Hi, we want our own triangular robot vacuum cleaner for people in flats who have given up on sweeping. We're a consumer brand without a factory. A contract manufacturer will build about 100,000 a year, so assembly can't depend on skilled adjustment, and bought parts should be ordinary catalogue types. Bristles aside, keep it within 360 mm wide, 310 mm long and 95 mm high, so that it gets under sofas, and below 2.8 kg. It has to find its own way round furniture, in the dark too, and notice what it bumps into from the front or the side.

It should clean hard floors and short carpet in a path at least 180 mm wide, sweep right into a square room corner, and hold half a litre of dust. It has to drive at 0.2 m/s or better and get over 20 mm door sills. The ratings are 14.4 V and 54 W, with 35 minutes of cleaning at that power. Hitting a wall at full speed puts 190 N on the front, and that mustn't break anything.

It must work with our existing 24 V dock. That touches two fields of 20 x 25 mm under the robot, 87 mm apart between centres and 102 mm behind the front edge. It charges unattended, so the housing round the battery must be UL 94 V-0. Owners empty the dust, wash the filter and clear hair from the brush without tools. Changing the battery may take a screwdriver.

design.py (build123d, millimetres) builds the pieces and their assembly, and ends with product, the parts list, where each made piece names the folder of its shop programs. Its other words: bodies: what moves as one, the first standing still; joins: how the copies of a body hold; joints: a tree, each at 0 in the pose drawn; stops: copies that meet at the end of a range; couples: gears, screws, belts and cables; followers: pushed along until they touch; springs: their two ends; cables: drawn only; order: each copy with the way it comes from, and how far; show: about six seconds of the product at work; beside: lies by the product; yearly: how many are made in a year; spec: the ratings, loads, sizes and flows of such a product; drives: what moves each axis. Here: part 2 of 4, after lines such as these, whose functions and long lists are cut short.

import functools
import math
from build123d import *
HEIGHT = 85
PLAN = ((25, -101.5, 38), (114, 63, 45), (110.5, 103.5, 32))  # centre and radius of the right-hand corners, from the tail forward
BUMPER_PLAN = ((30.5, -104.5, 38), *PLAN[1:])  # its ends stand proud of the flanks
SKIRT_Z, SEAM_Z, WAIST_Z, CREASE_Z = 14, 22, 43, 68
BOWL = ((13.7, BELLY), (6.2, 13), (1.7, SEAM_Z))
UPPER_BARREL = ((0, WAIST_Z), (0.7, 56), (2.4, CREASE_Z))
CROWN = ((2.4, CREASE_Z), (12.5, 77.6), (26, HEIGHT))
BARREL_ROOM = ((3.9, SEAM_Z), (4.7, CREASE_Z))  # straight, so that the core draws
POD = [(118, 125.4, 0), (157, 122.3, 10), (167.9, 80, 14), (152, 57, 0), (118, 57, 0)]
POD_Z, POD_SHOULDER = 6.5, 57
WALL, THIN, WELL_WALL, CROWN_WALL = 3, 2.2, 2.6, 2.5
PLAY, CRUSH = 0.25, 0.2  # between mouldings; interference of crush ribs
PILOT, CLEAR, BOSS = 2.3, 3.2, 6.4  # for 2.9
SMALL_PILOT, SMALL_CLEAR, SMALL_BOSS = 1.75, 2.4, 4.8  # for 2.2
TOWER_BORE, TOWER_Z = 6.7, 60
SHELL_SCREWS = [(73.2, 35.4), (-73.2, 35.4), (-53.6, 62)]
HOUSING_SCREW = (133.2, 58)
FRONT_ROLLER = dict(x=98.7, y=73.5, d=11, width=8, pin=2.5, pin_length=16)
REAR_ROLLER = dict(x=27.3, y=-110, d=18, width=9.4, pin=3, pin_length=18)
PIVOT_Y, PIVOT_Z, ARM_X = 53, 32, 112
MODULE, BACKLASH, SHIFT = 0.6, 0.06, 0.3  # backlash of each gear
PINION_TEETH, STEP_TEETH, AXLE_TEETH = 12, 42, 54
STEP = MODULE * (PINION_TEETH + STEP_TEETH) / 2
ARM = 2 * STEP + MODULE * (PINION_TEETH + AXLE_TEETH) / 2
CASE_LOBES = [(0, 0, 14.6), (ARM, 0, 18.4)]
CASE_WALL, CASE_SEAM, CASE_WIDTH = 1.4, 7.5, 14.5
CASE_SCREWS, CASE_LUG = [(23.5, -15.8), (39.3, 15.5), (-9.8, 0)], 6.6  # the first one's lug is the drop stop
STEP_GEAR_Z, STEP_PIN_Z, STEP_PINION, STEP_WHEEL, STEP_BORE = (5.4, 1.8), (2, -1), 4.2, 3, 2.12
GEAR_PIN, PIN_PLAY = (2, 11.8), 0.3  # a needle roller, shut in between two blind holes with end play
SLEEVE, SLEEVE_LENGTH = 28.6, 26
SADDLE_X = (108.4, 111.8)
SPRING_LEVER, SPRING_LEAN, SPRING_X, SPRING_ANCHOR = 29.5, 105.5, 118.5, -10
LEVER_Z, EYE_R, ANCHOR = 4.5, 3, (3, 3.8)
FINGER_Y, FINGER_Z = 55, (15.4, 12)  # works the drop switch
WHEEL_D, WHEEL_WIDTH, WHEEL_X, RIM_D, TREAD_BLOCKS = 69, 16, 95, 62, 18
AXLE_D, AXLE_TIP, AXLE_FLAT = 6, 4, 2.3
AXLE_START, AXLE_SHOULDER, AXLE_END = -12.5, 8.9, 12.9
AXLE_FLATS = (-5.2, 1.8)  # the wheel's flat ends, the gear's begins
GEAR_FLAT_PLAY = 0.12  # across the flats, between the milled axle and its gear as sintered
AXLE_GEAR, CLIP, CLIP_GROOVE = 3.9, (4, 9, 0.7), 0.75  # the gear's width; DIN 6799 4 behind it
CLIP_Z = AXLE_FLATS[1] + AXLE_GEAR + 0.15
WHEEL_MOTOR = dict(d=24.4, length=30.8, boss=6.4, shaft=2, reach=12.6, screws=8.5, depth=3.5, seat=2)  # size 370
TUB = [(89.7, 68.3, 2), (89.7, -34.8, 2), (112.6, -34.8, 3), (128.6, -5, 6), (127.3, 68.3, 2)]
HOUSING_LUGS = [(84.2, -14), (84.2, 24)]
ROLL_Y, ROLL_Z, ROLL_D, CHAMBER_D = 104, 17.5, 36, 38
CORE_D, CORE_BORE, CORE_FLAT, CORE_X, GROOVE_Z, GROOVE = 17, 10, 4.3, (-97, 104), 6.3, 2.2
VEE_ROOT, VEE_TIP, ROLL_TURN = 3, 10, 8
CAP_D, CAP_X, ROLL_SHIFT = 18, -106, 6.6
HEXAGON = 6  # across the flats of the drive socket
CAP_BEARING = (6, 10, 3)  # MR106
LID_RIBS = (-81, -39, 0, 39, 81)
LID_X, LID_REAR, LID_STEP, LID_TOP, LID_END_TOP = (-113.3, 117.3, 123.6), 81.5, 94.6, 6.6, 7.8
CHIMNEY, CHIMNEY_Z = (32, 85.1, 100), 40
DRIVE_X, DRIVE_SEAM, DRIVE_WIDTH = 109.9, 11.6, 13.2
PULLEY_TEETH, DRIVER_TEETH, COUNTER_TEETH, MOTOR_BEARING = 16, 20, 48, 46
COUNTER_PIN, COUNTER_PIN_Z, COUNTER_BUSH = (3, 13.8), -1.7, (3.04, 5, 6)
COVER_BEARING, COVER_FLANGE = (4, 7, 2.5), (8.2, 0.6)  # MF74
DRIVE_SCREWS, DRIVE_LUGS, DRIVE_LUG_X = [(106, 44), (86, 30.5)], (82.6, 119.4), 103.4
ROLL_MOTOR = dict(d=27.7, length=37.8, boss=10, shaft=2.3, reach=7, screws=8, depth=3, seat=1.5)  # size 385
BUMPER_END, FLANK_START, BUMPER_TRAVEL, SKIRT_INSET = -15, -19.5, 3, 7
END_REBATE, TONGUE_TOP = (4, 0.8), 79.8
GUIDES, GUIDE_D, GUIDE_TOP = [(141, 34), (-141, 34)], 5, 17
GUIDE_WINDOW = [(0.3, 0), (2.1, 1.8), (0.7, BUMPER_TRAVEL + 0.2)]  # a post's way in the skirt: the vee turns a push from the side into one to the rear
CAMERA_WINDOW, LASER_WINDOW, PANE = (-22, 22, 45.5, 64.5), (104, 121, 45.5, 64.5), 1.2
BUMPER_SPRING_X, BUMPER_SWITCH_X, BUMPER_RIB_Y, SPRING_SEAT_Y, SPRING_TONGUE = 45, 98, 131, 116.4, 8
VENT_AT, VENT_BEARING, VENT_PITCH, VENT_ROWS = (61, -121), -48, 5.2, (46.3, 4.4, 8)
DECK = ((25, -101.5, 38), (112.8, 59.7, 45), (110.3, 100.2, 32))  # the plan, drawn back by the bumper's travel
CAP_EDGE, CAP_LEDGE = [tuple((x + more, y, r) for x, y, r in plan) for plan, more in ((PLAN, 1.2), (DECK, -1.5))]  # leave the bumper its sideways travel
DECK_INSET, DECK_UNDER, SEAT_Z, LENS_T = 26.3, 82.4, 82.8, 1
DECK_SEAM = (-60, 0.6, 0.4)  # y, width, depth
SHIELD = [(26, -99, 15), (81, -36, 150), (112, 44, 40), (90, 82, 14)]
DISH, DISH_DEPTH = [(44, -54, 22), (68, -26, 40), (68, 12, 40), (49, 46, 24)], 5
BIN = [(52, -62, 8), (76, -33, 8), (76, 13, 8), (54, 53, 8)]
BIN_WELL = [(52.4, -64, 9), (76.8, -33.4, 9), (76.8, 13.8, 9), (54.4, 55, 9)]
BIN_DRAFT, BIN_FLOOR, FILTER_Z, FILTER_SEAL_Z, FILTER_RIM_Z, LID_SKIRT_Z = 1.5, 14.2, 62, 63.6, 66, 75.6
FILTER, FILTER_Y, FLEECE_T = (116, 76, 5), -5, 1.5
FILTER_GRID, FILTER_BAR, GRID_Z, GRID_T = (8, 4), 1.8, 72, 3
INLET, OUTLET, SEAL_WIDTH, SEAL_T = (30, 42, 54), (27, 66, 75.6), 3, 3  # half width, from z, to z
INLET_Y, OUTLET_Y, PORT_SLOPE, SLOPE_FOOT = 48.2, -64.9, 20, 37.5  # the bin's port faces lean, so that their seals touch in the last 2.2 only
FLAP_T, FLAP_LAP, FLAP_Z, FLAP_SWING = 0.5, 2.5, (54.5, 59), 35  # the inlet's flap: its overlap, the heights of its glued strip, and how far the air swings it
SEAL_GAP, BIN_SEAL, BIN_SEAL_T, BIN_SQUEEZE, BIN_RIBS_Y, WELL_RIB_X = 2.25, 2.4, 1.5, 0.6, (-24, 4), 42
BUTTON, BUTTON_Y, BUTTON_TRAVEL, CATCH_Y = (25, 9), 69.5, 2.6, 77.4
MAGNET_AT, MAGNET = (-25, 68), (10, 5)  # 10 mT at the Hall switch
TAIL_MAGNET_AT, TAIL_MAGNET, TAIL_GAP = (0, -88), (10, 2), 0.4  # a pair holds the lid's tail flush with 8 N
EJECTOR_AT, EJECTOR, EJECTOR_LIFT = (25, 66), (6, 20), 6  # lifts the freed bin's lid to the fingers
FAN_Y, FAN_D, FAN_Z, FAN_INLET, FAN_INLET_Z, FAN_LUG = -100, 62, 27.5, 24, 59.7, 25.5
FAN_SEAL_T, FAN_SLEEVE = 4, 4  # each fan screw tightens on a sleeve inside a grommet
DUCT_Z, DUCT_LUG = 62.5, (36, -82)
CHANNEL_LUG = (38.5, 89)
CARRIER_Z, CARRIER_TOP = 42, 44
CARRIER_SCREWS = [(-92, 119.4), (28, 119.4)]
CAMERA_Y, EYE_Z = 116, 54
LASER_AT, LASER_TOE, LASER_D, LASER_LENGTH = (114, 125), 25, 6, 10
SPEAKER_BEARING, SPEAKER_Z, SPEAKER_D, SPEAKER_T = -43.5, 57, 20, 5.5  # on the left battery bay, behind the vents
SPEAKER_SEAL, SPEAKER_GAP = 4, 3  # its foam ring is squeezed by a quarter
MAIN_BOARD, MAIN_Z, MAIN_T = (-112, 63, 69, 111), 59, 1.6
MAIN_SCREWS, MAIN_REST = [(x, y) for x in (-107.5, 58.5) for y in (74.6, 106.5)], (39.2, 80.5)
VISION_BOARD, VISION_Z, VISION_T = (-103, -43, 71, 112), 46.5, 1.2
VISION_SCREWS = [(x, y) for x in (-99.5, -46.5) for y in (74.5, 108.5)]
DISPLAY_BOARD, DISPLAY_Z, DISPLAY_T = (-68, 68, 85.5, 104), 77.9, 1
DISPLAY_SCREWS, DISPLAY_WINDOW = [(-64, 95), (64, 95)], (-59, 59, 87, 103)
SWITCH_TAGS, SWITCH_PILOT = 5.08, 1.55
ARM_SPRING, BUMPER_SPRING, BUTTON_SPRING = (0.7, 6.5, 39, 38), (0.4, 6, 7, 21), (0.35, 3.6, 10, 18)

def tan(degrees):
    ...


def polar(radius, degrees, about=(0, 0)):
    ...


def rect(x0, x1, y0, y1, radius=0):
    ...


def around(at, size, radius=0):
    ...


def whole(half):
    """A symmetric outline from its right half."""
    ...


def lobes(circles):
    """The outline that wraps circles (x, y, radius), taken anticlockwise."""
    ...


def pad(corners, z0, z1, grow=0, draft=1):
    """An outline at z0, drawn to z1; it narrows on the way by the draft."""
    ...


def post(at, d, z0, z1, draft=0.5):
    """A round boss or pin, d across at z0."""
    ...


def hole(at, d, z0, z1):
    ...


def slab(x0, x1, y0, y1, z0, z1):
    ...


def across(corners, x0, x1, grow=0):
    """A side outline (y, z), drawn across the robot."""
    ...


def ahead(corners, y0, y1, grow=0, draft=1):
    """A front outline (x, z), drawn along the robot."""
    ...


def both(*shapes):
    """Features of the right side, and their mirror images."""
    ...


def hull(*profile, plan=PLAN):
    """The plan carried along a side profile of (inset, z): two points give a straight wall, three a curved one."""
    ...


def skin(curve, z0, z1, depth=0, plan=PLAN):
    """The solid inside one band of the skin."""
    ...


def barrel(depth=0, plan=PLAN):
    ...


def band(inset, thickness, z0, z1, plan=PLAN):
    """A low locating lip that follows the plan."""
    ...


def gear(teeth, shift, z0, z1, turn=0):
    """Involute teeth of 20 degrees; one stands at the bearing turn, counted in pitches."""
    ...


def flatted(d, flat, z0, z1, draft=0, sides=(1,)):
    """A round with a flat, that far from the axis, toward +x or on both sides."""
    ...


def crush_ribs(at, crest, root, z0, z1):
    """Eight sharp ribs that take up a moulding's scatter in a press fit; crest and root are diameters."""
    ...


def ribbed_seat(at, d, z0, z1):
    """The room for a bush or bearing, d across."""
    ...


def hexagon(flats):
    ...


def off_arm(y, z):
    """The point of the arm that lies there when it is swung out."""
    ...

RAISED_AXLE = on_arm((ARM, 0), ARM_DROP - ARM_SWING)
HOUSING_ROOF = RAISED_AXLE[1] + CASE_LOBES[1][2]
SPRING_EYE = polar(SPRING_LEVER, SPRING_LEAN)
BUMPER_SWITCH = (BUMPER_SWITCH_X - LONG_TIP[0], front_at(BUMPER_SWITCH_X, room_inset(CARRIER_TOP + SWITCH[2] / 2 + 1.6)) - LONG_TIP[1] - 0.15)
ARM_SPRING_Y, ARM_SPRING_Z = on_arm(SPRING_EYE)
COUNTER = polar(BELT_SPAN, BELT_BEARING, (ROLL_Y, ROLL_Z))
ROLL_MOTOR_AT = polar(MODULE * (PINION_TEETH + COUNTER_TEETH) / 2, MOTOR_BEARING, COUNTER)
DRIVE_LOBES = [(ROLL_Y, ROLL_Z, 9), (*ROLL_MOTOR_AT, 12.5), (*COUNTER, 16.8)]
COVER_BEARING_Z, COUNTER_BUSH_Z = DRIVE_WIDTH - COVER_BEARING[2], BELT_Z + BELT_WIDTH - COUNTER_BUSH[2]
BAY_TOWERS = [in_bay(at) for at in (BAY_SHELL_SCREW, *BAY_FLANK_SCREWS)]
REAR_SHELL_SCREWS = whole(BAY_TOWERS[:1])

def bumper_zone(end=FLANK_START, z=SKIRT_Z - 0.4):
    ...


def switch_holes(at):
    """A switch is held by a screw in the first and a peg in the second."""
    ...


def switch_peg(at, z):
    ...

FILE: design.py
def barrel_roller(roller):
    r, half, bore = roller["d"] / 2, roller["width"] / 2, roller["pin"] / 2 + 0.1
    with BuildPart() as part:
        with BuildSketch(Plane.XZ):
            with BuildLine():
                Polyline((0.88 * r, -half), (bore, -half), (bore, half), (0.88 * r, half))
                ThreePointArc((0.88 * r, half), (r, 0), (0.88 * r, -half))
            make_face()
        revolve(axis=Axis.Z)
        if r - bore > 4:  # cored from both sides
            add([post((0, 0), 1.4 * r, way * half, way * 1.2, 2) - post((0, 0), 2 * bore + 3.2, 0, way * 9, 2) for way in (-1, 1)], mode=Mode.SUBTRACT)
    return part.part


def make_front_roller():
    return barrel_roller(FRONT_ROLLER)


def make_rear_roller():
    return barrel_roller(REAR_ROLLER)


# ---------------------------------------------------------------- bumper and flanks
def pod_bulge(depth=0):
    """The bumper's share of the pod: upright to the waist, then in two slopes back into the barrel."""
    steps, waist, step = [(x, y, 2 * radius) for x, y, radius in POD], WAIST_Z - 0.3 * depth, 49 - 0.6 * depth
    if depth:
        return [pad(POD, SEAM_Z - 1, waist, -0.4 - 0.9 * depth, 0.6), pad(POD, waist, step, -0.7 - 0.9 * depth, 28), pad(steps, step, POD_SHOULDER - depth, -4.4 - 0.7 * depth, 51)]
    return [pad(POD, WAIST_Z, SEAM_Z), pad(POD, WAIST_Z, 50, draft=25), pad(steps, 50, POD_SHOULDER, -4.5, 52)]


def window(outline, y0, y1, grow=0):
    return ahead(rect(*outline, 4), y0, y1, grow, 0.5)


def pane(outline):
    with BuildPart() as part:
        add(skin(UPPER_BARREL, WAIST_Z + 1, CREASE_Z - 1))
        add(skin(UPPER_BARREL, WAIST_Z + 0.5, CREASE_Z, PANE), mode=Mode.SUBTRACT)
        add(window(outline, 142, 124, -0.1), mode=Mode.INTERSECT)
    return part.part


def make_camera_window():
    return pane(CAMERA_WINDOW)


def make_right_laser_window():
    return pane(LASER_WINDOW)


def make_left_laser_window():
    with BuildPart() as part:
        add(pane(LASER_WINDOW))
        mirror(about=Plane.YZ, mode=Mode.REPLACE)
    return part.part


def bumper_openings():
    seat = skin(UPPER_BARREL, WAIST_Z + 0.5, CREASE_Z, PANE + 0.05)
    camera, laser = [(window(outline, 142, 124) - seat, window(outline, 142, 127, -2)) for outline in (CAMERA_WINDOW, LASER_WINDOW)]
    return [*camera, *both(*laser)]


def behind_bumper():
    return across([(BUMPER_END + 0.3, 10), (BUMPER_END, WAIST_Z), (BUMPER_END + 0.4, 87), (-150, 87), (-150, 10)], -170, 170)


def make_bumper():
    (low, _), (high, _) = BARREL_ROOM
    with BuildPart() as bumper:
        add([barrel(plan=BUMPER_PLAN), *pod_bulge()])
        add([hull((low, SEAM_Z), (high, CREASE_Z), plan=BUMPER_PLAN), *pod_bulge(2), behind_bumper()], mode=Mode.SUBTRACT)
        add(Pos(0, END_REBATE[0], 0) * behind_bumper() - barrel(END_REBATE[1], BUMPER_PLAN), mode=Mode.SUBTRACT)
        # each spring's end slides on two long ribs as the bumper goes on, and lies between two fences
        ribs = [(BUMPER_SPRING_X + side * 2.65, BUMPER_RIB_Y, CARRIER_Z - 2) for side in (-1, 1)] + [(BUMPER_SPRING_X + side * 4.2, BUMPER_RIB_Y - 2, CARRIER_TOP + 0.6) for side in (-1, 1)]
        add(both(*[pad(rect(x - 1.05, x + 1.05, y - 0.2, 140), CREASE_Z, z, draft=0.5) & hull((low - 0.5, SEAM_Z), (high - 0.5, CREASE_Z)) for x, y, z in ribs]))
        add(bumper_openings(), mode=Mode.SUBTRACT)
    return bumper.part


def skirt_pod(depth=0):
    return pad(POD, SEAM_Z + bool(depth), SKIRT_Z - bool(depth), -0.4 - 0.85 * depth, 14)


def make_bumper_skirt():
    with BuildPart() as skirt:
        add([skin(BOWL, SKIRT_Z, SEAM_Z, plan=BUMPER_PLAN), skirt_pod()])
        add([skin(BOWL, SKIRT_Z - 1, SEAM_Z + 1, WALL, BUMPER_PLAN), hull((SKIRT_INSET, SKIRT_Z - 1), (SKIRT_INSET - 0.1, 19), plan=BUMPER_PLAN)], mode=Mode.SUBTRACT)
        add(band(BARREL_ROOM[0][0] + 0.15, 1.9, 17.5, SEAM_Z + 2, BUMPER_PLAN) - pad(POD, 30, 10, 1))
        add(skirt_pod(2), mode=Mode.SUBTRACT)
        add(bumper_zone(BUMPER_END, SKIRT_Z - 0.1), mode=Mode.INTERSECT)
        # lugs whose windows ride on the chassis's posts
        (x, y), wall = GUIDES[0], GUIDE_D / 2 + 2.5
        add(both(pad(rect(x - GUIDE_WINDOW[1][0] - wall, x + 20, y - wall, y + BUMPER_TRAVEL + wall, 2), SKIRT_Z, SKIRT_Z + 2.2, draft=0) & skin(BOWL, SKIRT_Z - 1, SEAM_Z, 1, BUMPER_PLAN)))
        with BuildSketch(Plane.XY.offset(SKIRT_Z)):
            with Locations(*GUIDES):
                Polygon(*whole(GUIDE_WINDOW), align=None)
            offset(amount=GUIDE_D / 2)
        extrude(amount=2.2, mode=Mode.SUBTRACT)
    return skirt.part


def shoulder(plan=PLAN, edge=PLAN, lip=DECK):
    """The sloping top of bumper and flanks, with the ledge that runs under the deck."""
    ledge = DECK_UNDER - 0.3
    with BuildPart() as part:
        add(skin(CROWN, CREASE_Z, HEIGHT, plan=plan))
        add(skin(CROWN, CREASE_Z - 1, ledge - 1.7, CROWN_WALL, plan), mode=Mode.SUBTRACT)
        add([hull((CROWN[2][0] - 0.1, ledge), (CROWN[2][0] - 0.15, HEIGHT + 1), plan=edge), hull(*[(DECK_INSET + 1.4, z) for z in (70, 90)], plan=lip)], mode=Mode.SUBTRACT)
    return part.part


def make_bumper_cap():
    with BuildPart() as cap:
        add(shoulder(BUMPER_PLAN, CAP_EDGE, CAP_LEDGE))
        add(band(BARREL_ROOM[1][0] + 0.1, 1.8, CREASE_Z + 1.9, CREASE_Z - 2, BUMPER_PLAN).cut(*both(pad(rect(BUMPER_SPRING_X - 8, BUMPER_SPRING_X + 8, 100, 150), 60, 80, draft=-1))))
        add(behind_bumper(), mode=Mode.SUBTRACT)
    return cap.part


def vent_face():
    return Plane((*VENT_AT, 0), x_dir=(*polar(1, VENT_BEARING + 90), 0), z_dir=(*polar(1, VENT_BEARING), 0))


def vent_pins():
    """The exhaust holes of the right flank: a honeycomb field whose holes shrink toward its edge."""
    (first, pitch, rows), pins = VENT_ROWS, []
    for row in range(rows):
        for column in range(-6, 8):
            along, z = (column + row % 2 / 2) * VENT_PITCH, first + row * pitch
            out, top = math.hypot((along - 4) / 38, (z - 61) / 21), row == rows - 1
            if out < 1 and along > -28 and not (top and 11 < along < 21):  # a boss stands behind the top row
                pins.append(vent_face() * hole((along, z), 3.4 if out < 0.45 else 2.6 if out < 0.75 else 1.6, 4, -21 if top or along < -20 else -14.2 if z > CREASE_Z else -10.5))
    return pins


def flank_zone():
    quarter = rect(0.1, 170, -150, FLANK_START)
    return pad(quarter, WAIST_Z, HEIGHT + 1, draft=0.5) + pad(quarter, WAIST_Z, 20, draft=0.5)


def behind_tongue(grow=0):
    (low, _), (high, _) = BARREL_ROOM
    return hull((low + 3.6 - grow, SEAM_Z), (high + 4.3 - grow, CREASE_Z)) + skin(CROWN, CREASE_Z, TONGUE_TOP - 1.4 + grow, CROWN_WALL + 3 - grow)


@functools.cache
def make_right_flank():
    (low, _), (high, _) = BARREL_ROOM
    with BuildPart() as flank:
        add(barrel())
        add(hull((low, SEAM_Z), (high, CREASE_Z)), mode=Mode.SUBTRACT)
        add(shoulder())
        add(flank_zone(), mode=Mode.INTERSECT)
        add(vent_pins(), mode=Mode.SUBTRACT)
        # a tongue closes the gap behind the bumper
        under = skin(CROWN, CREASE_Z, DECK_UNDER - 1, 1) + hull((low - 0.6, SEAM_Z), (high - 0.6, CREASE_Z))
        web = pad(rect(100, 150, FLANK_START - 2.4, 0), TONGUE_TOP + 1, SEAM_Z + 3, draft=0.5) & flank_zone() & under
        tongue = pad(rect(100, 150, FLANK_START - 1.6, BUMPER_END - 0.3), SEAM_Z + 3, TONGUE_TOP, draft=0.5) & (barrel(high + 0.3) + skin(CROWN, CREASE_Z, TONGUE_TOP + 0.5, CROWN_WALL + 1.4))
        add(web + tongue - behind_tongue() - deck(70, 90, 1.4))
        add([(post(at, BOSS - 0.2, TOWER_Z, 82, -0.5) & under) - post(at, PILOT, TOWER_Z, 76) for at in BAY_TOWERS[1:]])
    return flank.part


def make_left_flank():
    with BuildPart() as flank:
        add(make_right_flank())
        mirror(about=Plane.YZ, mode=Mode.REPLACE)
    return flank.part


# ---------------------------------------------------------------- top shell, bin and air path
def deck(z0, z1, inset=0):
    return hull((DECK_INSET + inset, z0), (DECK_INSET + inset, z1), plan=DECK)


def lens(z0, z1, grow=0):
    """The display band, which wraps the front of the bin lid."""
    return deck(z0, z1, 2 - grow) - pad(whole(SHIELD), z0 - 1, z1 + 1, 2.5 - grow, 0) - slab(-150, 150, -150, -6 - grow, z0 - 1, z1 + 1)


def port_face(size, y, z):
    """The y of a port's sloped face at height z; y is that of its middle."""
    return y + math.copysign(tan(PORT_SLOPE), y) * (z - sum(size[1:]) / 2)


def front_slope(grow):
    """What lies behind the face of the bin's inlet, and behind the wall under it."""
    knee = port_face(INLET, INLET_Y, SLOPE_FOOT)
    return across([(-100, 0), (knee - SLOPE_FOOT * tan(BIN_DRAFT), 0), (knee, SLOPE_FOOT), (port_face(INLET, INLET_Y, 90), 90), (-100, 90)], -90, 90, grow)


def rear_slope(grow):
    """What lies ahead of the face of the bin's outlet."""
    return across([*[(port_face(OUTLET, OUTLET_Y, z), z) for z in (90, 45)], (-50, 45), (-50, 90)], -50, 50, grow)


def bin_well(depth=0):
    half = OUTLET[0] + SEAL_WIDTH + 2
    bay = pad(rect(-half, half, -90, -55), SEAT_Z, 50, depth, BIN_DRAFT) & rear_slope(SEAL_GAP + depth)
    return (pad(whole(BIN_WELL), SEAT_Z, BIN_FLOOR - 0.4 - depth, depth, BIN_DRAFT) & front_slope(SEAL_GAP + depth)) + bay


def well_ribs():
    """Low at the rear and high at the front, they keep the latched bin from tipping."""
    rear, front, lean = BIN[0][1], BIN[-1][1], lambda z: (SEAT_Z + 0.2 - z) * tan(BIN_DRAFT) - 0.2
    sides = [(rear - 4, 12), *[(rear + lean(z), z) for z in (12, 24)], (rear - 4, 38)], [(front + 4, 50), *[(front - lean(z), z) for z in (50, 78)], (front + 4, HEIGHT + 2)]
    blade = pad(around((WELL_RIB_X, 0), (WELL_WALL, 140)), 12, HEIGHT, draft=0.5) & bin_well(1)
    return both(*[across(side, 0, 60) & blade for side in sides])


def port(size, y0, y1, grow=0, draft=1):
    half, z0, z1 = size
    return ahead(rect(-half, half, z0, z1, 2), y0, y1, grow, draft)


def well_ports():
    return [port(INLET, 58, 46), port(OUTLET, -75, -62)]


def make_top_shell():
    with BuildPart() as shell:
        add([deck(DECK_UNDER, HEIGHT), pad(whole(SHIELD), SEAT_Z - 2, SEAT_Z, 2.3, 0), bin_well(WELL_WALL)])
        add([pad(whole(SHIELD), SEAT_Z, HEIGHT + 1, 0.3, 0), bin_well(), lens(HEIGHT - LENS_T, HEIGHT + 1, 0.2)], mode=Mode.SUBTRACT)
        add(pad(around((0, DECK_SEAM[0]), (240, DECK_SEAM[1])), HEIGHT - DECK_SEAM[2], HEIGHT + 1, draft=-5), mode=Mode.SUBTRACT)
        add(well_ribs())
        # bosses, the tail magnet's cup and openings
        (d, t), low = TAIL_MAGNET, SEAT_Z + 0.2 - TAIL_MAGNET[1] - TAIL_GAP
        add([post(TAIL_MAGNET_AT, d + 8, SEAT_Z - 1, low - 1.2, 1), post(TAIL_MAGNET_AT, d + 3, low, low - t - 1, 1)])
        add([post(TAIL_MAGNET_AT, d + 5, HEIGHT, low, 1), hole(TAIL_MAGNET_AT, d + 0.2, low - t, HEIGHT)], mode=Mode.SUBTRACT)
        bosses = [(at, TOWER_Z) for at in SHELL_SCREWS + REAR_SHELL_SCREWS] + [(at, DUCT_Z + THIN) for at in whole([DUCT_LUG])]
        add([post(at, BOSS - 0.2, z, DECK_UNDER + 0.2, -0.5) for at, z in bosses] + [post(at, SMALL_BOSS, DISPLAY_Z + DISPLAY_T, DECK_UNDER + 0.2, -1) for at in DISPLAY_SCREWS])
        add([post(at, PILOT, z, SEAT_Z - 1.6) for at, z in bosses] + [hole(at, SMALL_PILOT, DISPLAY_Z, HEIGHT) for at in DISPLAY_SCREWS], mode=Mode.SUBTRACT)
        add(post(EJECTOR_AT, 2 * EJECTOR[0] + 0.4, SEAT_Z - 1, SEAT_Z - 12, 1))
        add([*well_ports(), hole(EJECTOR_AT, EJECTOR[0] - 0.8, SEAT_Z - 13, HEIGHT), pad(rect(*DISPLAY_WINDOW, 2), 80, 86, draft=0), pad(rect(MAGNET_AT[0] - MAGNET[0] / 2 - 2.5, 18, 57.5, CATCH_Y, 1), 80, 86, draft=0)], mode=Mode.SUBTRACT)
    return shell.part


def make_display_lens():
    with BuildPart() as part:
        add(lens(0, LENS_T))
        fillet(part.edges().filter_by(Axis.Z).group_by(Axis.Y)[0], 1)
    return part.part


def bin_body(depth=0, top=SEAT_Z + 0.2):
    return pad(whole(BIN), top, BIN_FLOOR + depth, -depth + (top - SEAT_Z - 0.2) * tan(BIN_DRAFT), BIN_DRAFT) & front_slope(-depth)


def bin_openings():
    catches = [Plane.YZ * pad(around((y, 79.9), (10.6, 2.2)), 78, 73, draft=1) for y in (-22, 2)]
    return [port(INLET, 54, 42), port(OUTLET, -69, -58), *both(*catches)]


def make_bin():
    with BuildPart() as tub:
        add([bin_body(), port(OUTLET, BIN[0][1] + 1.5, -75, SEAL_WIDTH + 0.4, 0.5) & rear_slope(0)])
        add(bin_body(THIN, HEIGHT), mode=Mode.SUBTRACT)
        ribs = [rect(70, 76, y - 0.8, y + 0.8) for y in BIN_RIBS_Y] + [rect(40, 41.6, -62, -56), rect(40, 41.6, 47, 53)]
        add(both(*[pad(rib, BIN_FLOOR + 1, FILTER_Z, 0.1, 0.5) & bin_body(1) for rib in ribs]))  # carry the filter frame
        add(bin_openings(), mode=Mode.SUBTRACT)
    return tub.part


def dish(depth=0):
    return pad(whole(DISH), HEIGHT - depth, HEIGHT - DISH_DEPTH - depth, 0.4 * depth, 74)


def lid_barbs():
    """Ramped both ways and 0.4 deep: the lid peels off at its tail with about 16 N, and bears 40 N of straight pull."""
    inner = BIN[1][0] - THIN - 0.25
    return [ahead([(inner - 2, 78.2), (inner + 0.05, 78.2), (inner + 0.58, 79.7), (inner + 0.58, 80.1), (inner + 0.05, 81), (inner + 0.05, SEAT_Z + 0.2), (inner - 2, SEAT_Z + 0.2)], y - 5, y + 5, draft=0) for y in (-22, 2)]


def make_bin_lid():
    under, seat = SEAT_Z + 0.2, seal_seat(LID_SKIRT_Z)
    with BuildPart() as lid:
        add([pad(whole(SHIELD), under, HEIGHT, draft=0), dish(HEIGHT - under)])
        add(dish(), mode=Mode.SUBTRACT)
        # the skirt that snaps into the bin, the legs that hold the filter frame, the magnets' seats and the keeper's fences
        add(pad(whole(BIN), under, LID_SKIRT_Z, 0.05 - seat, 0.5) - pad(whole(BIN), LID_SKIRT_Z, under, -seat - 1.35))
        add(both(*lid_barbs(), *[pad(around((BIN[1][0] - seat - 0.7, y), (1.2, 6)), LID_SKIRT_Z, FILTER_RIM_Z, draft=0.5) for y in BIN_RIBS_Y]))
        add([post(MAGNET_AT, MAGNET[0] + 3, under, SEAT_Z - MAGNET[1], 1), *both(pad(rect(16.1, 17.3, 59, 71), under, under - 1.2))])
        add(post(TAIL_MAGNET_AT, TAIL_MAGNET[0] + 2.6, under, under - 1.5, 1))
        add([post(MAGNET_AT, MAGNET[0] + 0.25, under - 6, SEAT_Z), hole(TAIL_MAGNET_AT, TAIL_MAGNET[0] + 0.2, under - 3, under)], mode=Mode.SUBTRACT)
        add(pad(around((0, BUTTON_Y - BUTTON_TRAVEL / 2), (BUTTON[0] + 0.5, BUTTON[1] + BUTTON_TRAVEL), 3), 80, 86, draft=0), mode=Mode.SUBTRACT)
    return lid.part


def make_bin_button():
    """A thumb slide whose bolt catches under the deck."""
    top, catch = SEAT_Z, SEAT_Z - 2 - 0.15
    with BuildPart() as button:
        add([pad(rect(-14, 14, 62.4, CATCH_Y - 0.4, 1), top - 1.8, top, draft=0), pad(around((0, BUTTON_Y), BUTTON, 3), top, HEIGHT - 0.1, draft=0)])
        add(Plane.YZ * pad([(74.8, top - 1), (75, 75), (CATCH_Y - 0.6, 75), (CATCH_Y + 2, catch - 0.6), (CATCH_Y + 2, catch), (CATCH_Y - 0.4, catch), (CATCH_Y - 0.4, top - 1)], -5, 5, draft=0))
        add([pad(around((0, BUTTON_Y - 1), (BUTTON[0] - 5, 2.6), 1.2), HEIGHT, HEIGHT - 1.2, draft=10), pad(around((0, BUTTON_Y), (BUTTON[0] - 4, 5), 1), top - 2, top - 0.6)], mode=Mode.SUBTRACT)
    return button.part

def keeper_trough(depth=0):
    return pad(rect(-2.2, 2.2, 60.2, 72), SEAT_Z - 2, 75.4 - depth, depth)


def make_button_keeper():
    """Welded under the bin lid: it guides the button and seats its spring."""
    top = SEAT_Z + 0.2
    with BuildPart() as keeper:
        add([pad(rect(-16, 16, 58.2, CATCH_Y - 0.8), top - 3.7, top) - slab(-5.4, 5.4, 71.6, 80, 70, 90), keeper_trough(1.4) & slab(-9, 9, 50, 71.5, 70, 90)])
        add([pad(rect(-14.3, 14.3, 59.6, 80), top + 1, top - 2.15), keeper_trough() + slab(-2.2, 2.2, 60.2, 72, SEAT_Z - 2, top)], mode=Mode.SUBTRACT)
    return keeper.part


def filter_cell():
    return [(size - 4) / count for size, count in zip(FILTER, FILTER_GRID)]


def make_filter_frame():
    """A raised pocket, by which it is lifted out, grips the filters from below; the suction draws them against its grid."""
    pocket, z, seat = around((0, FILTER_Y), FILTER[:2], 3), FILTER_Z, seal_seat(FILTER_SEAL_Z)
    with BuildPart() as frame:
        add(pad(whole(BIN), z, FILTER_SEAL_Z, -THIN - 0.15 - (SEAT_Z + 0.2 - z) * tan(BIN_DRAFT), 0))
        add(pad(whole(BIN), FILTER_SEAL_Z, FILTER_RIM_Z, -seat, 0.5) - pad(whole(BIN), FILTER_RIM_Z, FILTER_SEAL_Z, -seat - 1.2))
        add(pad(pocket, z, GRID_Z + GRID_T, 0.9))
        add(pad(pocket, z, GRID_Z, -0.75), mode=Mode.SUBTRACT)
        with BuildSketch(Plane.XY.offset(GRID_Z)):
            with Locations((0, FILTER_Y)):
                with GridLocations(*filter_cell(), *FILTER_GRID):
                    Rectangle(*[pitch - FILTER_BAR for pitch in filter_cell()])
        extrude(amount=GRID_T, mode=Mode.SUBTRACT)
    return frame.part


def make_filter():
    with BuildPart() as foam:
        with BuildSketch():
            RectangleRounded(*FILTER[:2], 3)
        extrude(amount=FILTER[2])
    return foam.part


def make_fine_filter():
    """Electret fleece behind the foam, which stops the fine dust; the foam shuts it in."""
    with BuildPart() as fleece:
        with BuildSketch():
            RectangleRounded(FILTER[0] - 2, FILTER[1] - 2, 2)
        extrude(amount=FLEECE_T)
    return fleece.part


def seal_seat(z):
    """How far inside the bin's outline the rim lies that backs a seal standing on z."""
    return THIN + (SEAT_Z + 0.2 - z - BIN_SEAL_T / 2) * tan(BIN_DRAFT) + BIN_SEAL - BIN_SQUEEZE


def bin_seal(z):
    """A flat foam ring round a rim; the bin's wall squeezes it by a quarter."""
    with BuildPart() as seal:
        add(pad(whole(BIN), 0, BIN_SEAL_T, BIN_SEAL - seal_seat(z), 0))
        add(pad(whole(BIN), 0, BIN_SEAL_T, -seal_seat(z), 0), mode=Mode.SUBTRACT)
    return seal.part


def make_filter_seal():
    return bin_seal(FILTER_SEAL_Z)


def make_lid_seal():
    return bin_seal(LID_SKIRT_Z)


def port_seal(size):
    """Squeezed by a quarter, square to the sloped face."""
    half, z0, z1 = size
    high = (z1 - z0) / math.cos(math.radians(PORT_SLOPE))
    with BuildPart() as seal:
        with BuildSketch():
            RectangleRounded(2 * (half + SEAL_WIDTH), high + 2 * SEAL_WIDTH, 2 + SEAL_WIDTH)
            RectangleRounded(2 * half, high, 2, mode=Mode.SUBTRACT)
        extrude(amount=SEAL_T)
    return seal.part


def make_inlet_seal():
    return port_seal(INLET)


def make_outlet_seal():
    return port_seal(OUTLET)


def make_inlet_flap():
    """Cut flat from sheet and glued inside the bin, above the inlet; drawn as the air holds it open."""
    half, slope, inward = INLET[0] + FLAP_LAP, math.cos(math.radians(PORT_SLOPE)), 180 - PORT_SLOPE
    bend, top = [(port_face(INLET, INLET_Y, z) - THIN / slope, z) for z in FLAP_Z]
    tip = polar((FLAP_Z[0] - INLET[1] + FLAP_LAP) / slope, inward + 90 - FLAP_SWING, bend)
    crook = polar(FLAP_T / math.cos(math.radians(FLAP_SWING / 2)), inward - FLAP_SWING / 2, bend)
    with BuildPart() as flap:
        add(across([bend, top, polar(FLAP_T, inward, top), crook, polar(FLAP_T, inward - FLAP_SWING, tip), tip], -half, half))
    return flap.part


def make_fan_seal():
    with BuildPart() as seal:
        with BuildSketch():
            Circle(FAN_INLET / 2 + 5)
            Circle(FAN_INLET / 2, mode=Mode.SUBTRACT)
        extrude(amount=FAN_SEAL_T)
    return seal.part


def make_speaker_seal():
    with BuildPart() as seal:
        with BuildSketch():
            Circle(SPEAKER_D / 2 + 0.5)
            Circle(SPEAKER_D / 2 - 3, mode=Mode.SUBTRACT)
        extrude(amount=SPEAKER_SEAL)
    return seal.part


def channel_bore():
    """The part of the air channel that a side core forms."""
    return port(INLET, 50, CHIMNEY[1] + 3, 0.15, 0.5)


def channel_mouth():
    half, rear, front = CHIMNEY
    return pad(rect(-half, half, rear, front), CHIMNEY_Z - 1, 60, -0.2) & across([(60, 30), (front + 1, 30), (front + 1, INLET[2], 9), (60, INLET[2])], -40, 40)


def make_air_channel():
    """From the roll chamber's chimney to the bin's inlet."""
    half, _, front = CHIMNEY
    with BuildPart() as channel:
        add(pad(rect(-half, half, 50, front), CHIMNEY_Z, 60, THIN))
        add(across([(40, 30), (front + 1 + THIN, 30), (front + 1 + THIN, INLET[2] + THIN, 9 + THIN), (40, INLET[2] + THIN)], -40, 40), mode=Mode.INTERSECT)
        add(both(pad(rect(half, CHANNEL_LUG[0] + 3.6, CHANNEL_LUG[1] - 4, CHANNEL_LUG[1] + 4, 2), CHIMNEY_Z, CARRIER_Z, draft=0)))
        add([bin_well(WELL_WALL + SEAL_GAP), channel_bore(), channel_mouth(), *both(hole(CHANNEL_LUG, CLEAR, 30, 50))], mode=Mode.SUBTRACT)
    return channel.part


def duct_plan():
    return whole([(14, FAN_Y - 14, 13), (OUTLET[0] + 0.5, -77, 0), (OUTLET[0] + 0.8, -60, 0)])


def duct_bore():
    side = [(-58, DUCT_Z + THIN - 0.1), (-58, OUTLET[2] + 0.4), (-120, OUTLET[2] - 3), (-120, DUCT_Z + THIN + 0.5)]
    return pad(duct_plan(), DUCT_Z, 80, draft=0) & across(side, -40, 40)


def make_fan_duct():
    """From the bin's outlet to the fan's inlet."""
    with BuildPart() as duct:
        add(pad(duct_plan(), DUCT_Z, 80, THIN + 0.3))
        add(across([(-58, 50), (-58, OUTLET[2] + 0.4 + THIN), (-120, OUTLET[2] - 3 + THIN), (-120, 50)], -40, 40), mode=Mode.INTERSECT)
        add([hole((0, FAN_Y), FAN_INLET + 12, DUCT_Z, DUCT_Z + THIN), *both(pad(rect(20, DUCT_LUG[0] + 4, DUCT_LUG[1] - 4, DUCT_LUG[1] + 4, 2), DUCT_Z, DUCT_Z + THIN, draft=0))])
        add([bin_well(WELL_WALL + SEAL_GAP), duct_bore(), hole((0, FAN_Y), FAN_INLET, 50, DUCT_Z + 4), *both(hole(DUCT_LUG, CLEAR, 50, 70))], mode=Mode.SUBTRACT)
    return duct.part


# ---------------------------------------------------------------- optics and boards
def laser_place(side):
    """The front of a laser; z runs along its beam."""
    return Plane((side * LASER_AT[0], LASER_AT[1], EYE_Z), x_dir=(0, 0, 1), z_dir=(*polar(1, 90 + side * LASER_TOE), 0)).location


def under_tongue():
    """The window through which the mould forms the tongue in a bumper spring."""
    return slab(BUMPER_SPRING_X - 1.2, BUMPER_SPRING_X + 1.2, SPRING_SEAT_Y - 0.05, SPRING_SEAT_Y + SPRING_TONGUE + 0.2, CARRIER_Z - 1, CARRIER_TOP + 1.3)


def make_optics_carrier():
    """One stiff moulding for camera, lasers, bumper switches and boards."""
    top, spring = CARRIER_TOP, BUMPER_SPRING[1] / 2 + 0.3
    outline = [(-113, 71, 3), (-35.6, 71, 1), (-35.6, 103.4, 1), (35.6, 103.4, 1), (35.6, 71, 1), (68, 71, 3), (68, 114.4, 2), (123, 114.4, 1), (120, 125, 2), (110, 127, 2), (-110, 127, 2), (-120, 125, 2), (-123, 114.4, 1), (-113, 110, 2)]
    cradle = Location((*LASER_AT, 0), (0, 0, LASER_TOE))
    with BuildPart() as carrier:
        add(pad(outline, CARRIER_Z, top, draft=0))
        add([post(at, BOSS - 0.2, MAIN_Z, top, -0.6) for at in MAIN_SCREWS] + [post(at, SMALL_BOSS, top, VISION_Z) for at in VISION_SCREWS])
        add(both(switch_peg(BUMPER_SWITCH, top), post(MAIN_REST, 3, MAIN_Z, top, -0.6)))
        add([post(at, SMALL_BOSS, CARRIER_Z, CARRIER_Z - 2.8, 1) for at in VISION_SCREWS + whole(switch_holes(BUMPER_SWITCH)[:1])])
        add(both(*[cradle * pad(rect(-4.6, 4.6, y - 1, y + 1), top - 0.5, EYE_Z + 1.5, draft=0.5) for y in (-2.4, -7)]))
        add(both(pad(rect(BUMPER_SPRING_X - spring, BUMPER_SPRING_X + spring, SPRING_SEAT_Y, SPRING_SEAT_Y + 2.5), top, top + 7, 1.5)))
        add([pad(rect(-9, 9, CAMERA_Y, CAMERA_Y + 1.2), top, EYE_Z + 4, 1.7, 0.5)])
        pockets = [pad(rect(BUMPER_SPRING_X - spring, BUMPER_SPRING_X + spring, SPRING_SEAT_Y - 0.1, 128), top + 8, top), laser_place(1) * hole((0, 0), LASER_D + 0.1, 1, -LASER_LENGTH - 1)]
        pockets += [cradle * pad(rect(-3.1, 3.1, -LASER_LENGTH - 1, 1), EYE_Z + 3, EYE_Z, 0.01), hole(CHANNEL_LUG, CLEAR, 40, 50)]
        camera = [pad(rect(-9.1, 9.1, CAMERA_Y, CAMERA_Y + 1.2), EYE_Z + 5, EYE_Z - 9, 0.17, 0.5), pad(rect(-7.2, 7.2, CAMERA_Y - 4, CAMERA_Y + 5), EYE_Z + 5, EYE_Z - 7.2, 0.2)]
        add([*both(*pockets, under_tongue(), hole(switch_holes(BUMPER_SWITCH)[0], SWITCH_PILOT, 38, top)), *camera], mode=Mode.SUBTRACT)
        root, tip = SPRING_SEAT_Y - 0.5, SPRING_SEAT_Y + SPRING_TONGUE
        add(both(across([(root, top + 1.3), (tip, top + 1.3), (tip, top + 3.6), (tip - 1.4, top + 4.9), (root, top + 4.9)], BUMPER_SPRING_X - 1, BUMPER_SPRING_X + 1)))
        add([post(at, PILOT, MAIN_Z, top - 0.5, 0.6) for at in MAIN_SCREWS] + [hole(at, SMALL_PILOT, 38, 50) for at in VISION_SCREWS] + [hole(at, CLEAR, 40, 50) for at in CARRIER_SCREWS + [(DRIVE_LUG_X, DRIVE_LUGS[1])]], mode=Mode.SUBTRACT)
    return carrier.part


def bare_board(outline, thickness, screws, d):
    with BuildPart() as board:
        add(pad(rect(*outline, 2), 0, thickness, draft=0))
        with Locations(*[(x, y, thickness) for x, y in screws]):
            Hole(d / 2)
    return board.part


def make_main_board():
    return bare_board(MAIN_BOARD, MAIN_T, MAIN_SCREWS, 3.2)


def make_vision_board():
    return bare_board(VISION_BOARD, VISION_T, VISION_SCREWS, 2.7)


def make_display_board():
    return bare_board(DISPLAY_BOARD, DISPLAY_T, DISPLAY_SCREWS, 2.7)


# ---------------------------------------------------------------- wheel drives
def case_body(z0, z1, depth=0):
    return pad(lobes(CASE_LOBES), z0, z1, -depth, 0.7)


def spring_lever(z0, z1):
    return pad(lobes([(*polar(12, SPRING_LEAN), 5.5), (*SPRING_EYE, EYE_R)]), z0, z1, draft=0)


@functools.cache
def make_left_gear_case():
    """The inboard half of the arm: it carries the motor in a sleeve, which is the arm's pivot."""
    motor, floor = WHEEL_MOTOR, CASE_WALL + 0.1
    with BuildPart() as case:
        add([case_body(0, CASE_SEAM), post((0, 0), SLEEVE, 0, -SLEEVE_LENGTH), post((ARM, 0), 13.2, 0, -4.5, 1), post((2 * STEP, 0), 5.2, 0, STEP_PIN_Z[1] - 1.2, 1)])
        add([case_body(CASE_SEAM, floor, CASE_WALL), post((0, 0), motor["d"] + 0.8, -SLEEVE_LENGTH, 0)], mode=Mode.SUBTRACT)
        add([post(at, CASE_LUG if at[1] else 5, 0, CASE_SEAM, 0.7) for at in CASE_SCREWS])
        # spring lever with its eye, the finger for the drop switch and seats for the motor's screws
        add(spring_lever(LEVER_Z, CASE_SEAM) - case_body(CASE_SEAM + 1, -1, CASE_WALL - 0.2) - hole(SPRING_EYE, 2.4, 0, 9))
        add([pad(lobes([(*off_arm(FINGER_Y, z), 1.5) for z in FINGER_Z]), 0, 6.5, draft=0.5), *[hole((0, way * motor["screws"]), 6.4, floor, motor["seat"]) for way in (-1, 1)]])
        add([post((STEP * (k + 1), 0), 5, floor, z - 0.15, 1) for k, z in enumerate(STEP_GEAR_Z)])
        holes = [hole((0, 0), motor["boss"] + 0.1, -1, 3), ribbed_seat((ARM, 0), 10, -4.6, 3), *[hole((0, way * motor["screws"]), 3.2, -1, 3) for way in (-1, 1)]]
        add(holes + [hole((STEP * k, 0), GEAR_PIN[0] + 0.02, z, 9) for k, z in enumerate(STEP_PIN_Z, 1)] + [hole(at, SMALL_PILOT, 1.2, 9) for at in CASE_SCREWS], mode=Mode.SUBTRACT)
    return case.part


def make_right_gear_case():
    with BuildPart() as case:
        add(make_left_gear_case())
        mirror(about=Plane.XZ, mode=Mode.REPLACE)
    return case.part


def cover_body(depth=0):
    """It slopes away behind the axle, to pass the corner of the wheel well."""
    slope = ahead([(ARM + 5.6, CASE_WIDTH), (ARM + 19, CASE_SEAM + 1.6), (ARM + 19, 20), (ARM + 5.6, 20)], -30, 30, draft=0)
    return pad(lobes(CASE_LOBES), CASE_SEAM, CASE_WIDTH - depth, -0.09 - depth, 0.7) - Pos(-0.2 * depth, 0, -depth) * slope


@functools.cache
def make_left_gear_cover():
    roof = CASE_WIDTH - CASE_WALL
    with BuildPart() as cover:
        add(cover_body())
        add(cover_body(CASE_WALL), mode=Mode.SUBTRACT)
        add([post(at, CASE_LUG - 0.2, CASE_SEAM, CASE_WIDTH, 0.7) if at[1] else post(at, CASE_LUG + 0.2, roof, CASE_SEAM, 0.7) for at in CASE_SCREWS[::2]])
        add(post(CASE_SCREWS[1], CASE_LUG - 0.2, CASE_SEAM, CASE_WIDTH, 0.7))
        add([post((STEP * (k + 1), 0), 5, roof, z + STEP_PINION + STEP_WHEEL + 0.15, 1) for k, z in enumerate(STEP_GEAR_Z)])
        add([post((ARM, 0), 10.6, roof + 0.5, AXLE_SHOULDER + 0.2, 1), post((0, 0), 8, CASE_WIDTH, CASE_WIDTH + 0.7, 20), post((STEP, 0), 5, CASE_WIDTH, CASE_WIDTH + 0.5, 20)])
        holes = [ribbed_seat((ARM, 0), 8, CASE_SEAM, roof), *[hole((STEP * k, 0), GEAR_PIN[0] + 0.02, CASE_SEAM, z + GEAR_PIN[1] + PIN_PLAY) for k, z in enumerate(STEP_PIN_Z, 1)]]
        add(holes + [part for at in CASE_SCREWS for part in (post(at, 4.5, CASE_WIDTH + 1, CASE_SEAM + 1.5), hole(at, SMALL_CLEAR, 7, 10))], mode=Mode.SUBTRACT)
    return cover.part


def make_right_gear_cover():
    with BuildPart() as cover:
        add(make_left_gear_cover())
        mirror(about=Plane.XZ, mode=Mode.REPLACE)
    return cover.part


def pinion(motor):
    """The shaft's flat drives it; the cover keeps it on."""
    with BuildPart() as part:
        add(gear(PINION_TEETH, SHIFT, 0, 3.6))
        add(flatted(motor["shaft"] - 0.04, motor["shaft"] / 2 - 0.42, 0, 3.6), mode=Mode.SUBTRACT)
    return part.part


def make_wheel_pinion():
    return pinion(WHEEL_MOTOR)


def make_roll_pinion():
    return pinion(ROLL_MOTOR)


def make_step_gear():
    with BuildPart() as part:
        add([gear(PINION_TEETH, SHIFT, 0, STEP_PINION), gear(STEP_TEETH, -SHIFT, STEP_PINION, STEP_PINION + STEP_WHEEL, 0.5)])
        Hole(STEP_BORE / 2)
    return part.part


def axle_gear_holes(z0, z1):
    """The bore, and four holes that save powder."""
    return [flatted(AXLE_D + 0.02, AXLE_FLAT + GEAR_FLAT_PLAY / 2, z0, z1, sides=(-1, 1)), *[hole(polar(9.5, 90 * k), 6, z0, z1) for k in range(4)]]


def make_axle_gear():
    with BuildPart() as part:
        add(gear(AXLE_TEETH, -SHIFT, 0, AXLE_GEAR, 0.5))
        add(axle_gear_holes(0, AXLE_GEAR), mode=Mode.SUBTRACT)
    return part.part


def make_axle():
    """Runs in a 6 and a 4 mm sintered bush; pairs of flats drive the gear and the wheel."""
    r, tip = AXLE_D / 2 - 0.02, AXLE_TIP / 2 - 0.02
    with BuildPart() as axle:
        with BuildSketch(Plane.XZ):
            Polygon((0, AXLE_START), (r - 0.3, AXLE_START), (r, AXLE_START + 0.3), (r, AXLE_SHOULDER), (tip, AXLE_SHOULDER), (tip, AXLE_END - 0.3), (tip - 0.3, AXLE_END), (0, AXLE_END), align=None)
        revolve(axis=Axis.Z)
        add(both(slab(AXLE_FLAT, 4, -4, 4, AXLE_START, AXLE_FLATS[0]), slab(AXLE_FLAT, 4, -4, 4, AXLE_FLATS[1], AXLE_END)), mode=Mode.SUBTRACT)
        add(hole((0, 0), 8, CLIP_Z, CLIP_Z + CLIP_GROOVE) - hole((0, 0), CLIP[0], 0, AXLE_END), mode=Mode.SUBTRACT)
        add([hole((0, 0), 3, AXLE_START, AXLE_START + 7), hole((0, 0), 2.5, AXLE_START, AXLE_START + 8.5)], mode=Mode.SUBTRACT)  # M3
    return axle.part


def make_axle_clip():
    groove, outside, thickness = CLIP
    with BuildPart() as clip:
        with BuildSketch():
            Circle(outside / 2)
            Circle(groove / 2, mode=Mode.SUBTRACT)
            Rectangle(outside, 3.34, align=(Align.MIN, Align.CENTER), mode=Mode.SUBTRACT)
        extrude(amount=thickness)
    return clip.part


def make_wheel():
    """z runs outboard from the face that shows the screw."""
    seat, hub = AXLE_START + ARM_X - WHEEL_X, AXLE_FLATS[0] + ARM_X - WHEEL_X
    with BuildPart() as wheel:
        add([post((0, 0), RIM_D, WHEEL_WIDTH / 2, z, 1) for z in (0.3, WHEEL_WIDTH - 0.3)])
        add([post((0, 0), RIM_D - 3.8, WHEEL_WIDTH, 3.6, 1), post((0, 0), RIM_D - 5, 0, 1.6, 30)], mode=Mode.SUBTRACT)
        add([post((0, 0), 11, 3, hub, 1), *[Rot(0, 0, 60 * k) * pad(rect(4, RIM_D / 2 - 1, -0.7, 0.7), 3, 10, draft=0.7) for k in range(6)]])
        add([flatted(AXLE_D, AXLE_FLAT + 0.02, seat, hub, -0.55, (-1, 1)), hole((0, 0), CLEAR, 0, seat), hole((0, 0), 6.4, 0, seat - 2)], mode=Mode.SUBTRACT)
    return wheel.part


def make_tyre():
    r, middle = WHEEL_D / 2, WHEEL_WIDTH / 2
    with BuildPart() as tyre:
        with BuildSketch(Plane.XZ):
            with BuildLine():
                edge = RIM_D / 2 - (middle - 0.3) * tan(1)
                Polyline((r - 0.7, 0.3), (edge, 0.3), (RIM_D / 2, middle), (edge, WHEEL_WIDTH - 0.3), (r - 0.7, WHEEL_WIDTH - 0.3))
                ThreePointArc((r - 0.7, WHEEL_WIDTH - 0.3), (r, middle), (r - 0.7, 0.3))
            make_face()
        revolve(axis=Axis.Z)
        # cross grooves between the blocks, bridged by a middle rib and deeper at the shoulders
        groove = [(r - 1.7, -1.1), (r + 1, -1.9), (r + 1, 1.9), (r - 1.7, 1.1)]
        grooves = [pad(groove, end, middle + way * 1.6) for end, way in ((0, -1), (WHEEL_WIDTH, 1))] + [slab(r - 0.5, r + 1, -1.2, 1.2, middle - 2, middle + 2)]
        notch = [(r - 2.4, -0.9), (r + 1, -2.4), (r + 1, 2.4), (r - 2.4, 0.9)]
        grooves += [pad(notch, end, end - way * 2.2) for end, way in ((0, -1), (WHEEL_WIDTH, 1))]
        add([Rot(0, 0, 360 * k / TREAD_BLOCKS) * cut for k in range(TREAD_BLOCKS) for cut in grooves], mode=Mode.SUBTRACT)
    return tyre.part


def under_anchor():
    """The window through which the mould forms the anchor's barb."""
    (width, thick), y = ANCHOR, SPRING_ANCHOR
    return slab(SPRING_X - width / 2 - 0.2, SPRING_X + width / 2 + 0.2, y - thick - 2.2, y - thick, HOUSING_ROOF - 1, ARM_SPRING_Z + 1.2)


def spring_anchor():
    (width, thick), y, barb = ANCHOR, SPRING_ANCHOR, ARM_SPRING_Z + 1.2
    side = [(y, HOUSING_ROOF + 1), (y, barb + 1), (y - 1.5, barb + 3), (y - thick, barb + 3), (y - thick - 2, barb + 1.4), (y - thick - 2, barb), (y - thick, barb), (y - thick, HOUSING_ROOF + 1)]
    return across(side, SPRING_X - width / 2, SPRING_X + width / 2)


def housing_body(wall=0):
    """The room over the right wheel and its arm; grown by a wall, the housing."""
    y, z = RAISED_AXLE
    low = across([(-45, 20), (76, 20), (76, 40), (58, HOUSING_ROOF), (-45, HOUSING_ROOF)], 80, 140, wall)
    over_wheel = Plane.YZ * hole((y, z), WHEEL_D + 3 + 2 * wall, 80, 120) & pad(rect(70, ARM_X + 0.8 + wall, -60, 60), PIVOT_Z, 90)
    return pad(TUB, PIVOT_Z, 80, 0.3 + wall, 0.6) & (low + over_wheel)


@functools.cache
def make_right_wheel_housing():
    """Closes the wheel tub, caps the arm's pivot and anchors its spring."""
    with BuildPart() as housing:
        add(housing_body(THIN))
        add([pad(rect(x - 3.8, TUB[0][0], y - 4, y + 4, 1), PIVOT_Z, PIVOT_Z + 2, draft=0) for x, y in HOUSING_LUGS])
        add([post(HOUSING_SCREW, BOSS + 0.2, PIVOT_Z, PIVOT_Z + 10), pad(rect(TUB[-1][0], HOUSING_SCREW[0], HOUSING_SCREW[1] - 1, HOUSING_SCREW[1] + 1), PIVOT_Z, PIVOT_Z + 9)])
        add(spring_anchor())
        add([housing_body(), under_anchor()], mode=Mode.SUBTRACT)
        add(pad(rect(SADDLE_X[0] + 0.2, SADDLE_X[1] - 0.2, PIVOT_Y - 16.3, 72), PIVOT_Z, 70, draft=-0.5) & housing_body(1))
        sleeve = [Plane.YZ * hole((PIVOT_Y, PIVOT_Z), SLEEVE + play, x0, x1) for play, x0, x1 in ((0, 86, 92), (0.35, SADDLE_X[0] - 1, SADDLE_X[1] + 1))]
        slot = pad(rect(SADDLE_X[1] + 0.05, SPRING_X + 4, 38.5, 68.4), PIVOT_Z + 6, 70, draft=0)
        add([*sleeve, slot, post(HOUSING_SCREW, PILOT, PIVOT_Z + 10, PIVOT_Z), *[hole(at, CLEAR, 30, 40) for at in HOUSING_LUGS]], mode=Mode.SUBTRACT)
    return housing.part


def make_left_wheel_housing():
    with BuildPart() as housing:
        add(make_right_wheel_housing())
        mirror(about=Plane.YZ, mode=Mode.REPLACE)
    return housing.part


# ---------------------------------------------------------------- brush roll; its z runs along the robot's x
def vee(section, over=0):
    """A row that runs in a vee along the roll; section(lean) gives its outline at the ends (-1) and in the middle (1)."""
    stations = ((CORE_X[0] + 1.5 - over, -1), (0, 1), (CORE_X[1] - 1.5 + over, -1))
    return Solid.make_loft([Wire.make_polygon([(x, y, z) for x, y in section(lean)]) for z, lean in stations], ruled=True)


def row(root, tip):
    """A blade or bristle row, that thick in the groove and at its tip, and cut away where it passes the lid's ribs."""
    r = CORE_D / 2
    side = lambda lean, way: [(GROOVE_Z, lean * VEE_ROOT + way * root / 2), (r + 0.2, lean * VEE_ROOT + way * root / 2), (ROLL_D / 2 + 0.5, lean * VEE_TIP + way * tip / 2)]
    notches = [hole((0, 0), 50, z - 2.4, z + 2.4) - hole((0, 0), 21, z - 3, z + 3) for z in LID_RIBS]
    return (vee(lambda lean: side(lean, -1) + side(lean, 1)[::-1]) & hole((0, 0), ROLL_D, -120, 120)).cut(*notches)


def groove():
    side = lambda lean, way: [(GROOVE_Z, lean * VEE_ROOT + way * GROOVE / 2), (10, lean * VEE_ROOT + way * (GROOVE / 2 + 0.1))]
    return vee(lambda lean: side(lean, -1) + side(lean, 1)[::-1], 0.1)


def make_roll_blade():
    """Moulded onto the core, to which it bonds in its groove and by a foot on either side."""
    with BuildPart() as blade:
        add(row(GROOVE + 1.2, 1.2) - hole((0, 0), CORE_D, *CORE_X))
        add(groove() & hole((0, 0), CORE_D, *CORE_X))
    return blade.part


def make_bristle_row():
    with BuildPart() as bristles:
        add(row(GROOVE - 0.1, 3.4))
        gaps = [z / 2 for z in range(2 * CORE_X[0] + 8, 2 * CORE_X[1] - 4, 5) if all(abs(z / 2 - rib) > 3.4 for rib in LID_RIBS)]
        add([slab(10.6, 20, -15, 15, z - 0.2, z + 0.2) for z in gaps], mode=Mode.SUBTRACT)  # tufts
    return bristles.part


def core_bores():
    """Two tapered pins, each behind a seat; they leave a web in the middle. The right one has the flat that drives."""
    (left, right), middle = CORE_X, sum(CORE_X) / 2
    _, outside, width = CAP_BEARING
    plain = ribbed_seat((0, 0), outside, left - 9, left + width) + post((0, 0), outside - 0.7, left + width, middle - 1)
    return [plain, flatted(CORE_BORE + 0.15, CORE_FLAT + 0.04, right + 9, right - 7) + flatted(CORE_BORE - 0.4, CORE_FLAT - 0.1, right - 7, middle + 1, 0.5)]


def make_roll_core():
    with BuildPart() as core:
        add(hole((0, 0), CORE_D, *CORE_X))
        add(core_bores(), mode=Mode.SUBTRACT)
        add([Rot(0, 0, 90 * k) * groove() for k in range(4)], mode=Mode.SUBTRACT)
    return core.part


def make_roll_coupling():
    """Bonded into the core's right end; its hexagon enters the driver."""
    with BuildPart() as coupling:
        add([flatted(CORE_BORE + 0.05, CORE_FLAT, 0, -6.5, 0.6), hole((0, 0), CORE_D + 1, 0, 2.6), pad(hexagon(HEXAGON - 0.2), 2.6, 10.4, draft=0.5)])
        chamfer(coupling.faces().sort_by(Axis.Z)[0].edges() + coupling.faces().sort_by(Axis.Z)[-1].edges(), 0.5)
        add([post((0, 0), 6.4, -6.5, 0.4, 1), post((0, 0), 2.6, 0, 8.6, 1)], mode=Mode.SUBTRACT)
    return coupling.part


def make_roll_cap():
    """The red end piece: it lies in the chassis, and its peg is pressed into the roll's ball bearing."""
    r, length, foot = CAP_D / 2, CORE_X[0] - 0.3 - CAP_X, ROLL_Z - LID_TOP - 0.1
    outline, (bore, _, width), seat = [(-r, -foot, 2), (r, -foot, 2), (r, r, r), (-r, r, r)], CAP_BEARING, CORE_X[0] - CAP_X
    with BuildPart() as cap:
        add([pad(outline, length, 0, draft=0.6), hole((0, 0), bore + 1.2, length, seat), hole((0, 0), bore + 0.02, seat, seat + width + 0.6)])
        chamfer(cap.faces().sort_by(Axis.Z)[-1].edges(), 0.4)
        add(crush_ribs((0, 0), bore + CRUSH, bore - 0.5, seat, seat + width))
        add([pad(outline, 0, length - 2, -1.7), hole((0, 0), 2.4, 0, seat + width - 1)], mode=Mode.SUBTRACT)
    return cap.part


# ---------------------------------------------------------------- roll drive
def roll_motor_screws():
    return [polar(ROLL_MOTOR["screws"], MOTOR_BEARING + way * 90, ROLL_MOTOR_AT) for way in (-1, 1)]


def make_belt_case():
    roll, z = (ROLL_Y, ROLL_Z), CHIMNEY_Z
    with BuildPart() as case:
        add([pad(lobes(DRIVE_LOBES), 0, DRIVE_SEAM, draft=0.6), pad(rect(ROLL_Y, DRIVE_LUGS[1] + 4, z, CARRIER_Z), 0, 2.5, draft=0)])
        add(pad(lobes(DRIVE_LOBES), DRIVE_SEAM, ROLL_MOTOR["seat"], -1.3, 0.6), mode=Mode.SUBTRACT)
        add([post(roll, 17.4, 1, 4.8), post(COUNTER, 6, 1, 2), post(COUNTER, 6.4, 0, COUNTER_PIN_Z - 1.3, 1), *[post(at, SMALL_BOSS + 0.2, 1, DRIVE_SEAM, 0.6) for at in DRIVE_SCREWS]])
        for y in DRIVE_LUGS:  # forked lugs, screwed down on the chassis
            add(pad(rect(y - 4, y + 4, z, CARRIER_Z), 0, DRIVE_LUG_X - DRIVE_X - 3.5, 0.02, 0.55))
        add([Plane.XZ * pad(lobes([(y, DRIVE_LUG_X - DRIVE_X, 1.6), (y, -20, 1.9)]), -z + 1, -z - 3, draft=0) for y in DRIVE_LUGS], mode=Mode.SUBTRACT)
        holes = [ribbed_seat(roll, 15, 0.8, 6), hole(roll, 13, -1, 1), hole(COUNTER, COUNTER_PIN[0] + 0.02, COUNTER_PIN_Z, 3), hole(ROLL_MOTOR_AT, ROLL_MOTOR["boss"] + 0.1, -1, 3)]
        add(holes + [hole(at, 2.8, -1, 3) for at in roll_motor_screws()] + [post(at, SMALL_PILOT, DRIVE_SEAM, 1.4, 0.6) for at in DRIVE_SCREWS], mode=Mode.SUBTRACT)
    return case.part


def make_belt_cover():
    outline = lobes(DRIVE_LOBES)
    with BuildPart() as cover:
        add(pad(outline, DRIVE_SEAM, DRIVE_WIDTH, -0.12, 0))
        add((pad(outline, DRIVE_SEAM - 1, DRIVE_SEAM, -1.45, 0) - pad(outline, 9, 13, -2.5, 0)).cut(*[hole(at, SMALL_BOSS + 1, 9, 13) for at in DRIVE_SCREWS]))
        add([hole(COUNTER, 6.4, DRIVE_SEAM - 0.75, DRIVE_SEAM), hole((ROLL_Y, ROLL_Z), COVER_FLANGE[0] + 1.4, COVER_BEARING_Z + COVER_FLANGE[1], DRIVE_SEAM)])
        add(post(ROLL_MOTOR_AT, 5.6, DRIVE_SEAM, ROLL_MOTOR["reach"] - 0.5) - post(ROLL_MOTOR_AT, 3, 5, DRIVE_SEAM))  # keeps the pinion on
        add(hole((ROLL_Y, ROLL_Z), COVER_BEARING[1] - 0.05, 9, 14), mode=Mode.SUBTRACT)  # the bearing is pressed in up to its flange
        add([hole(COUNTER, COUNTER_PIN[0] + 0.04, 9, COUNTER_PIN_Z + COUNTER_PIN[1] + PIN_PLAY), *[hole(at, SMALL_CLEAR, 9, 14) for at in DRIVE_SCREWS]], mode=Mode.SUBTRACT)
    return cover.part
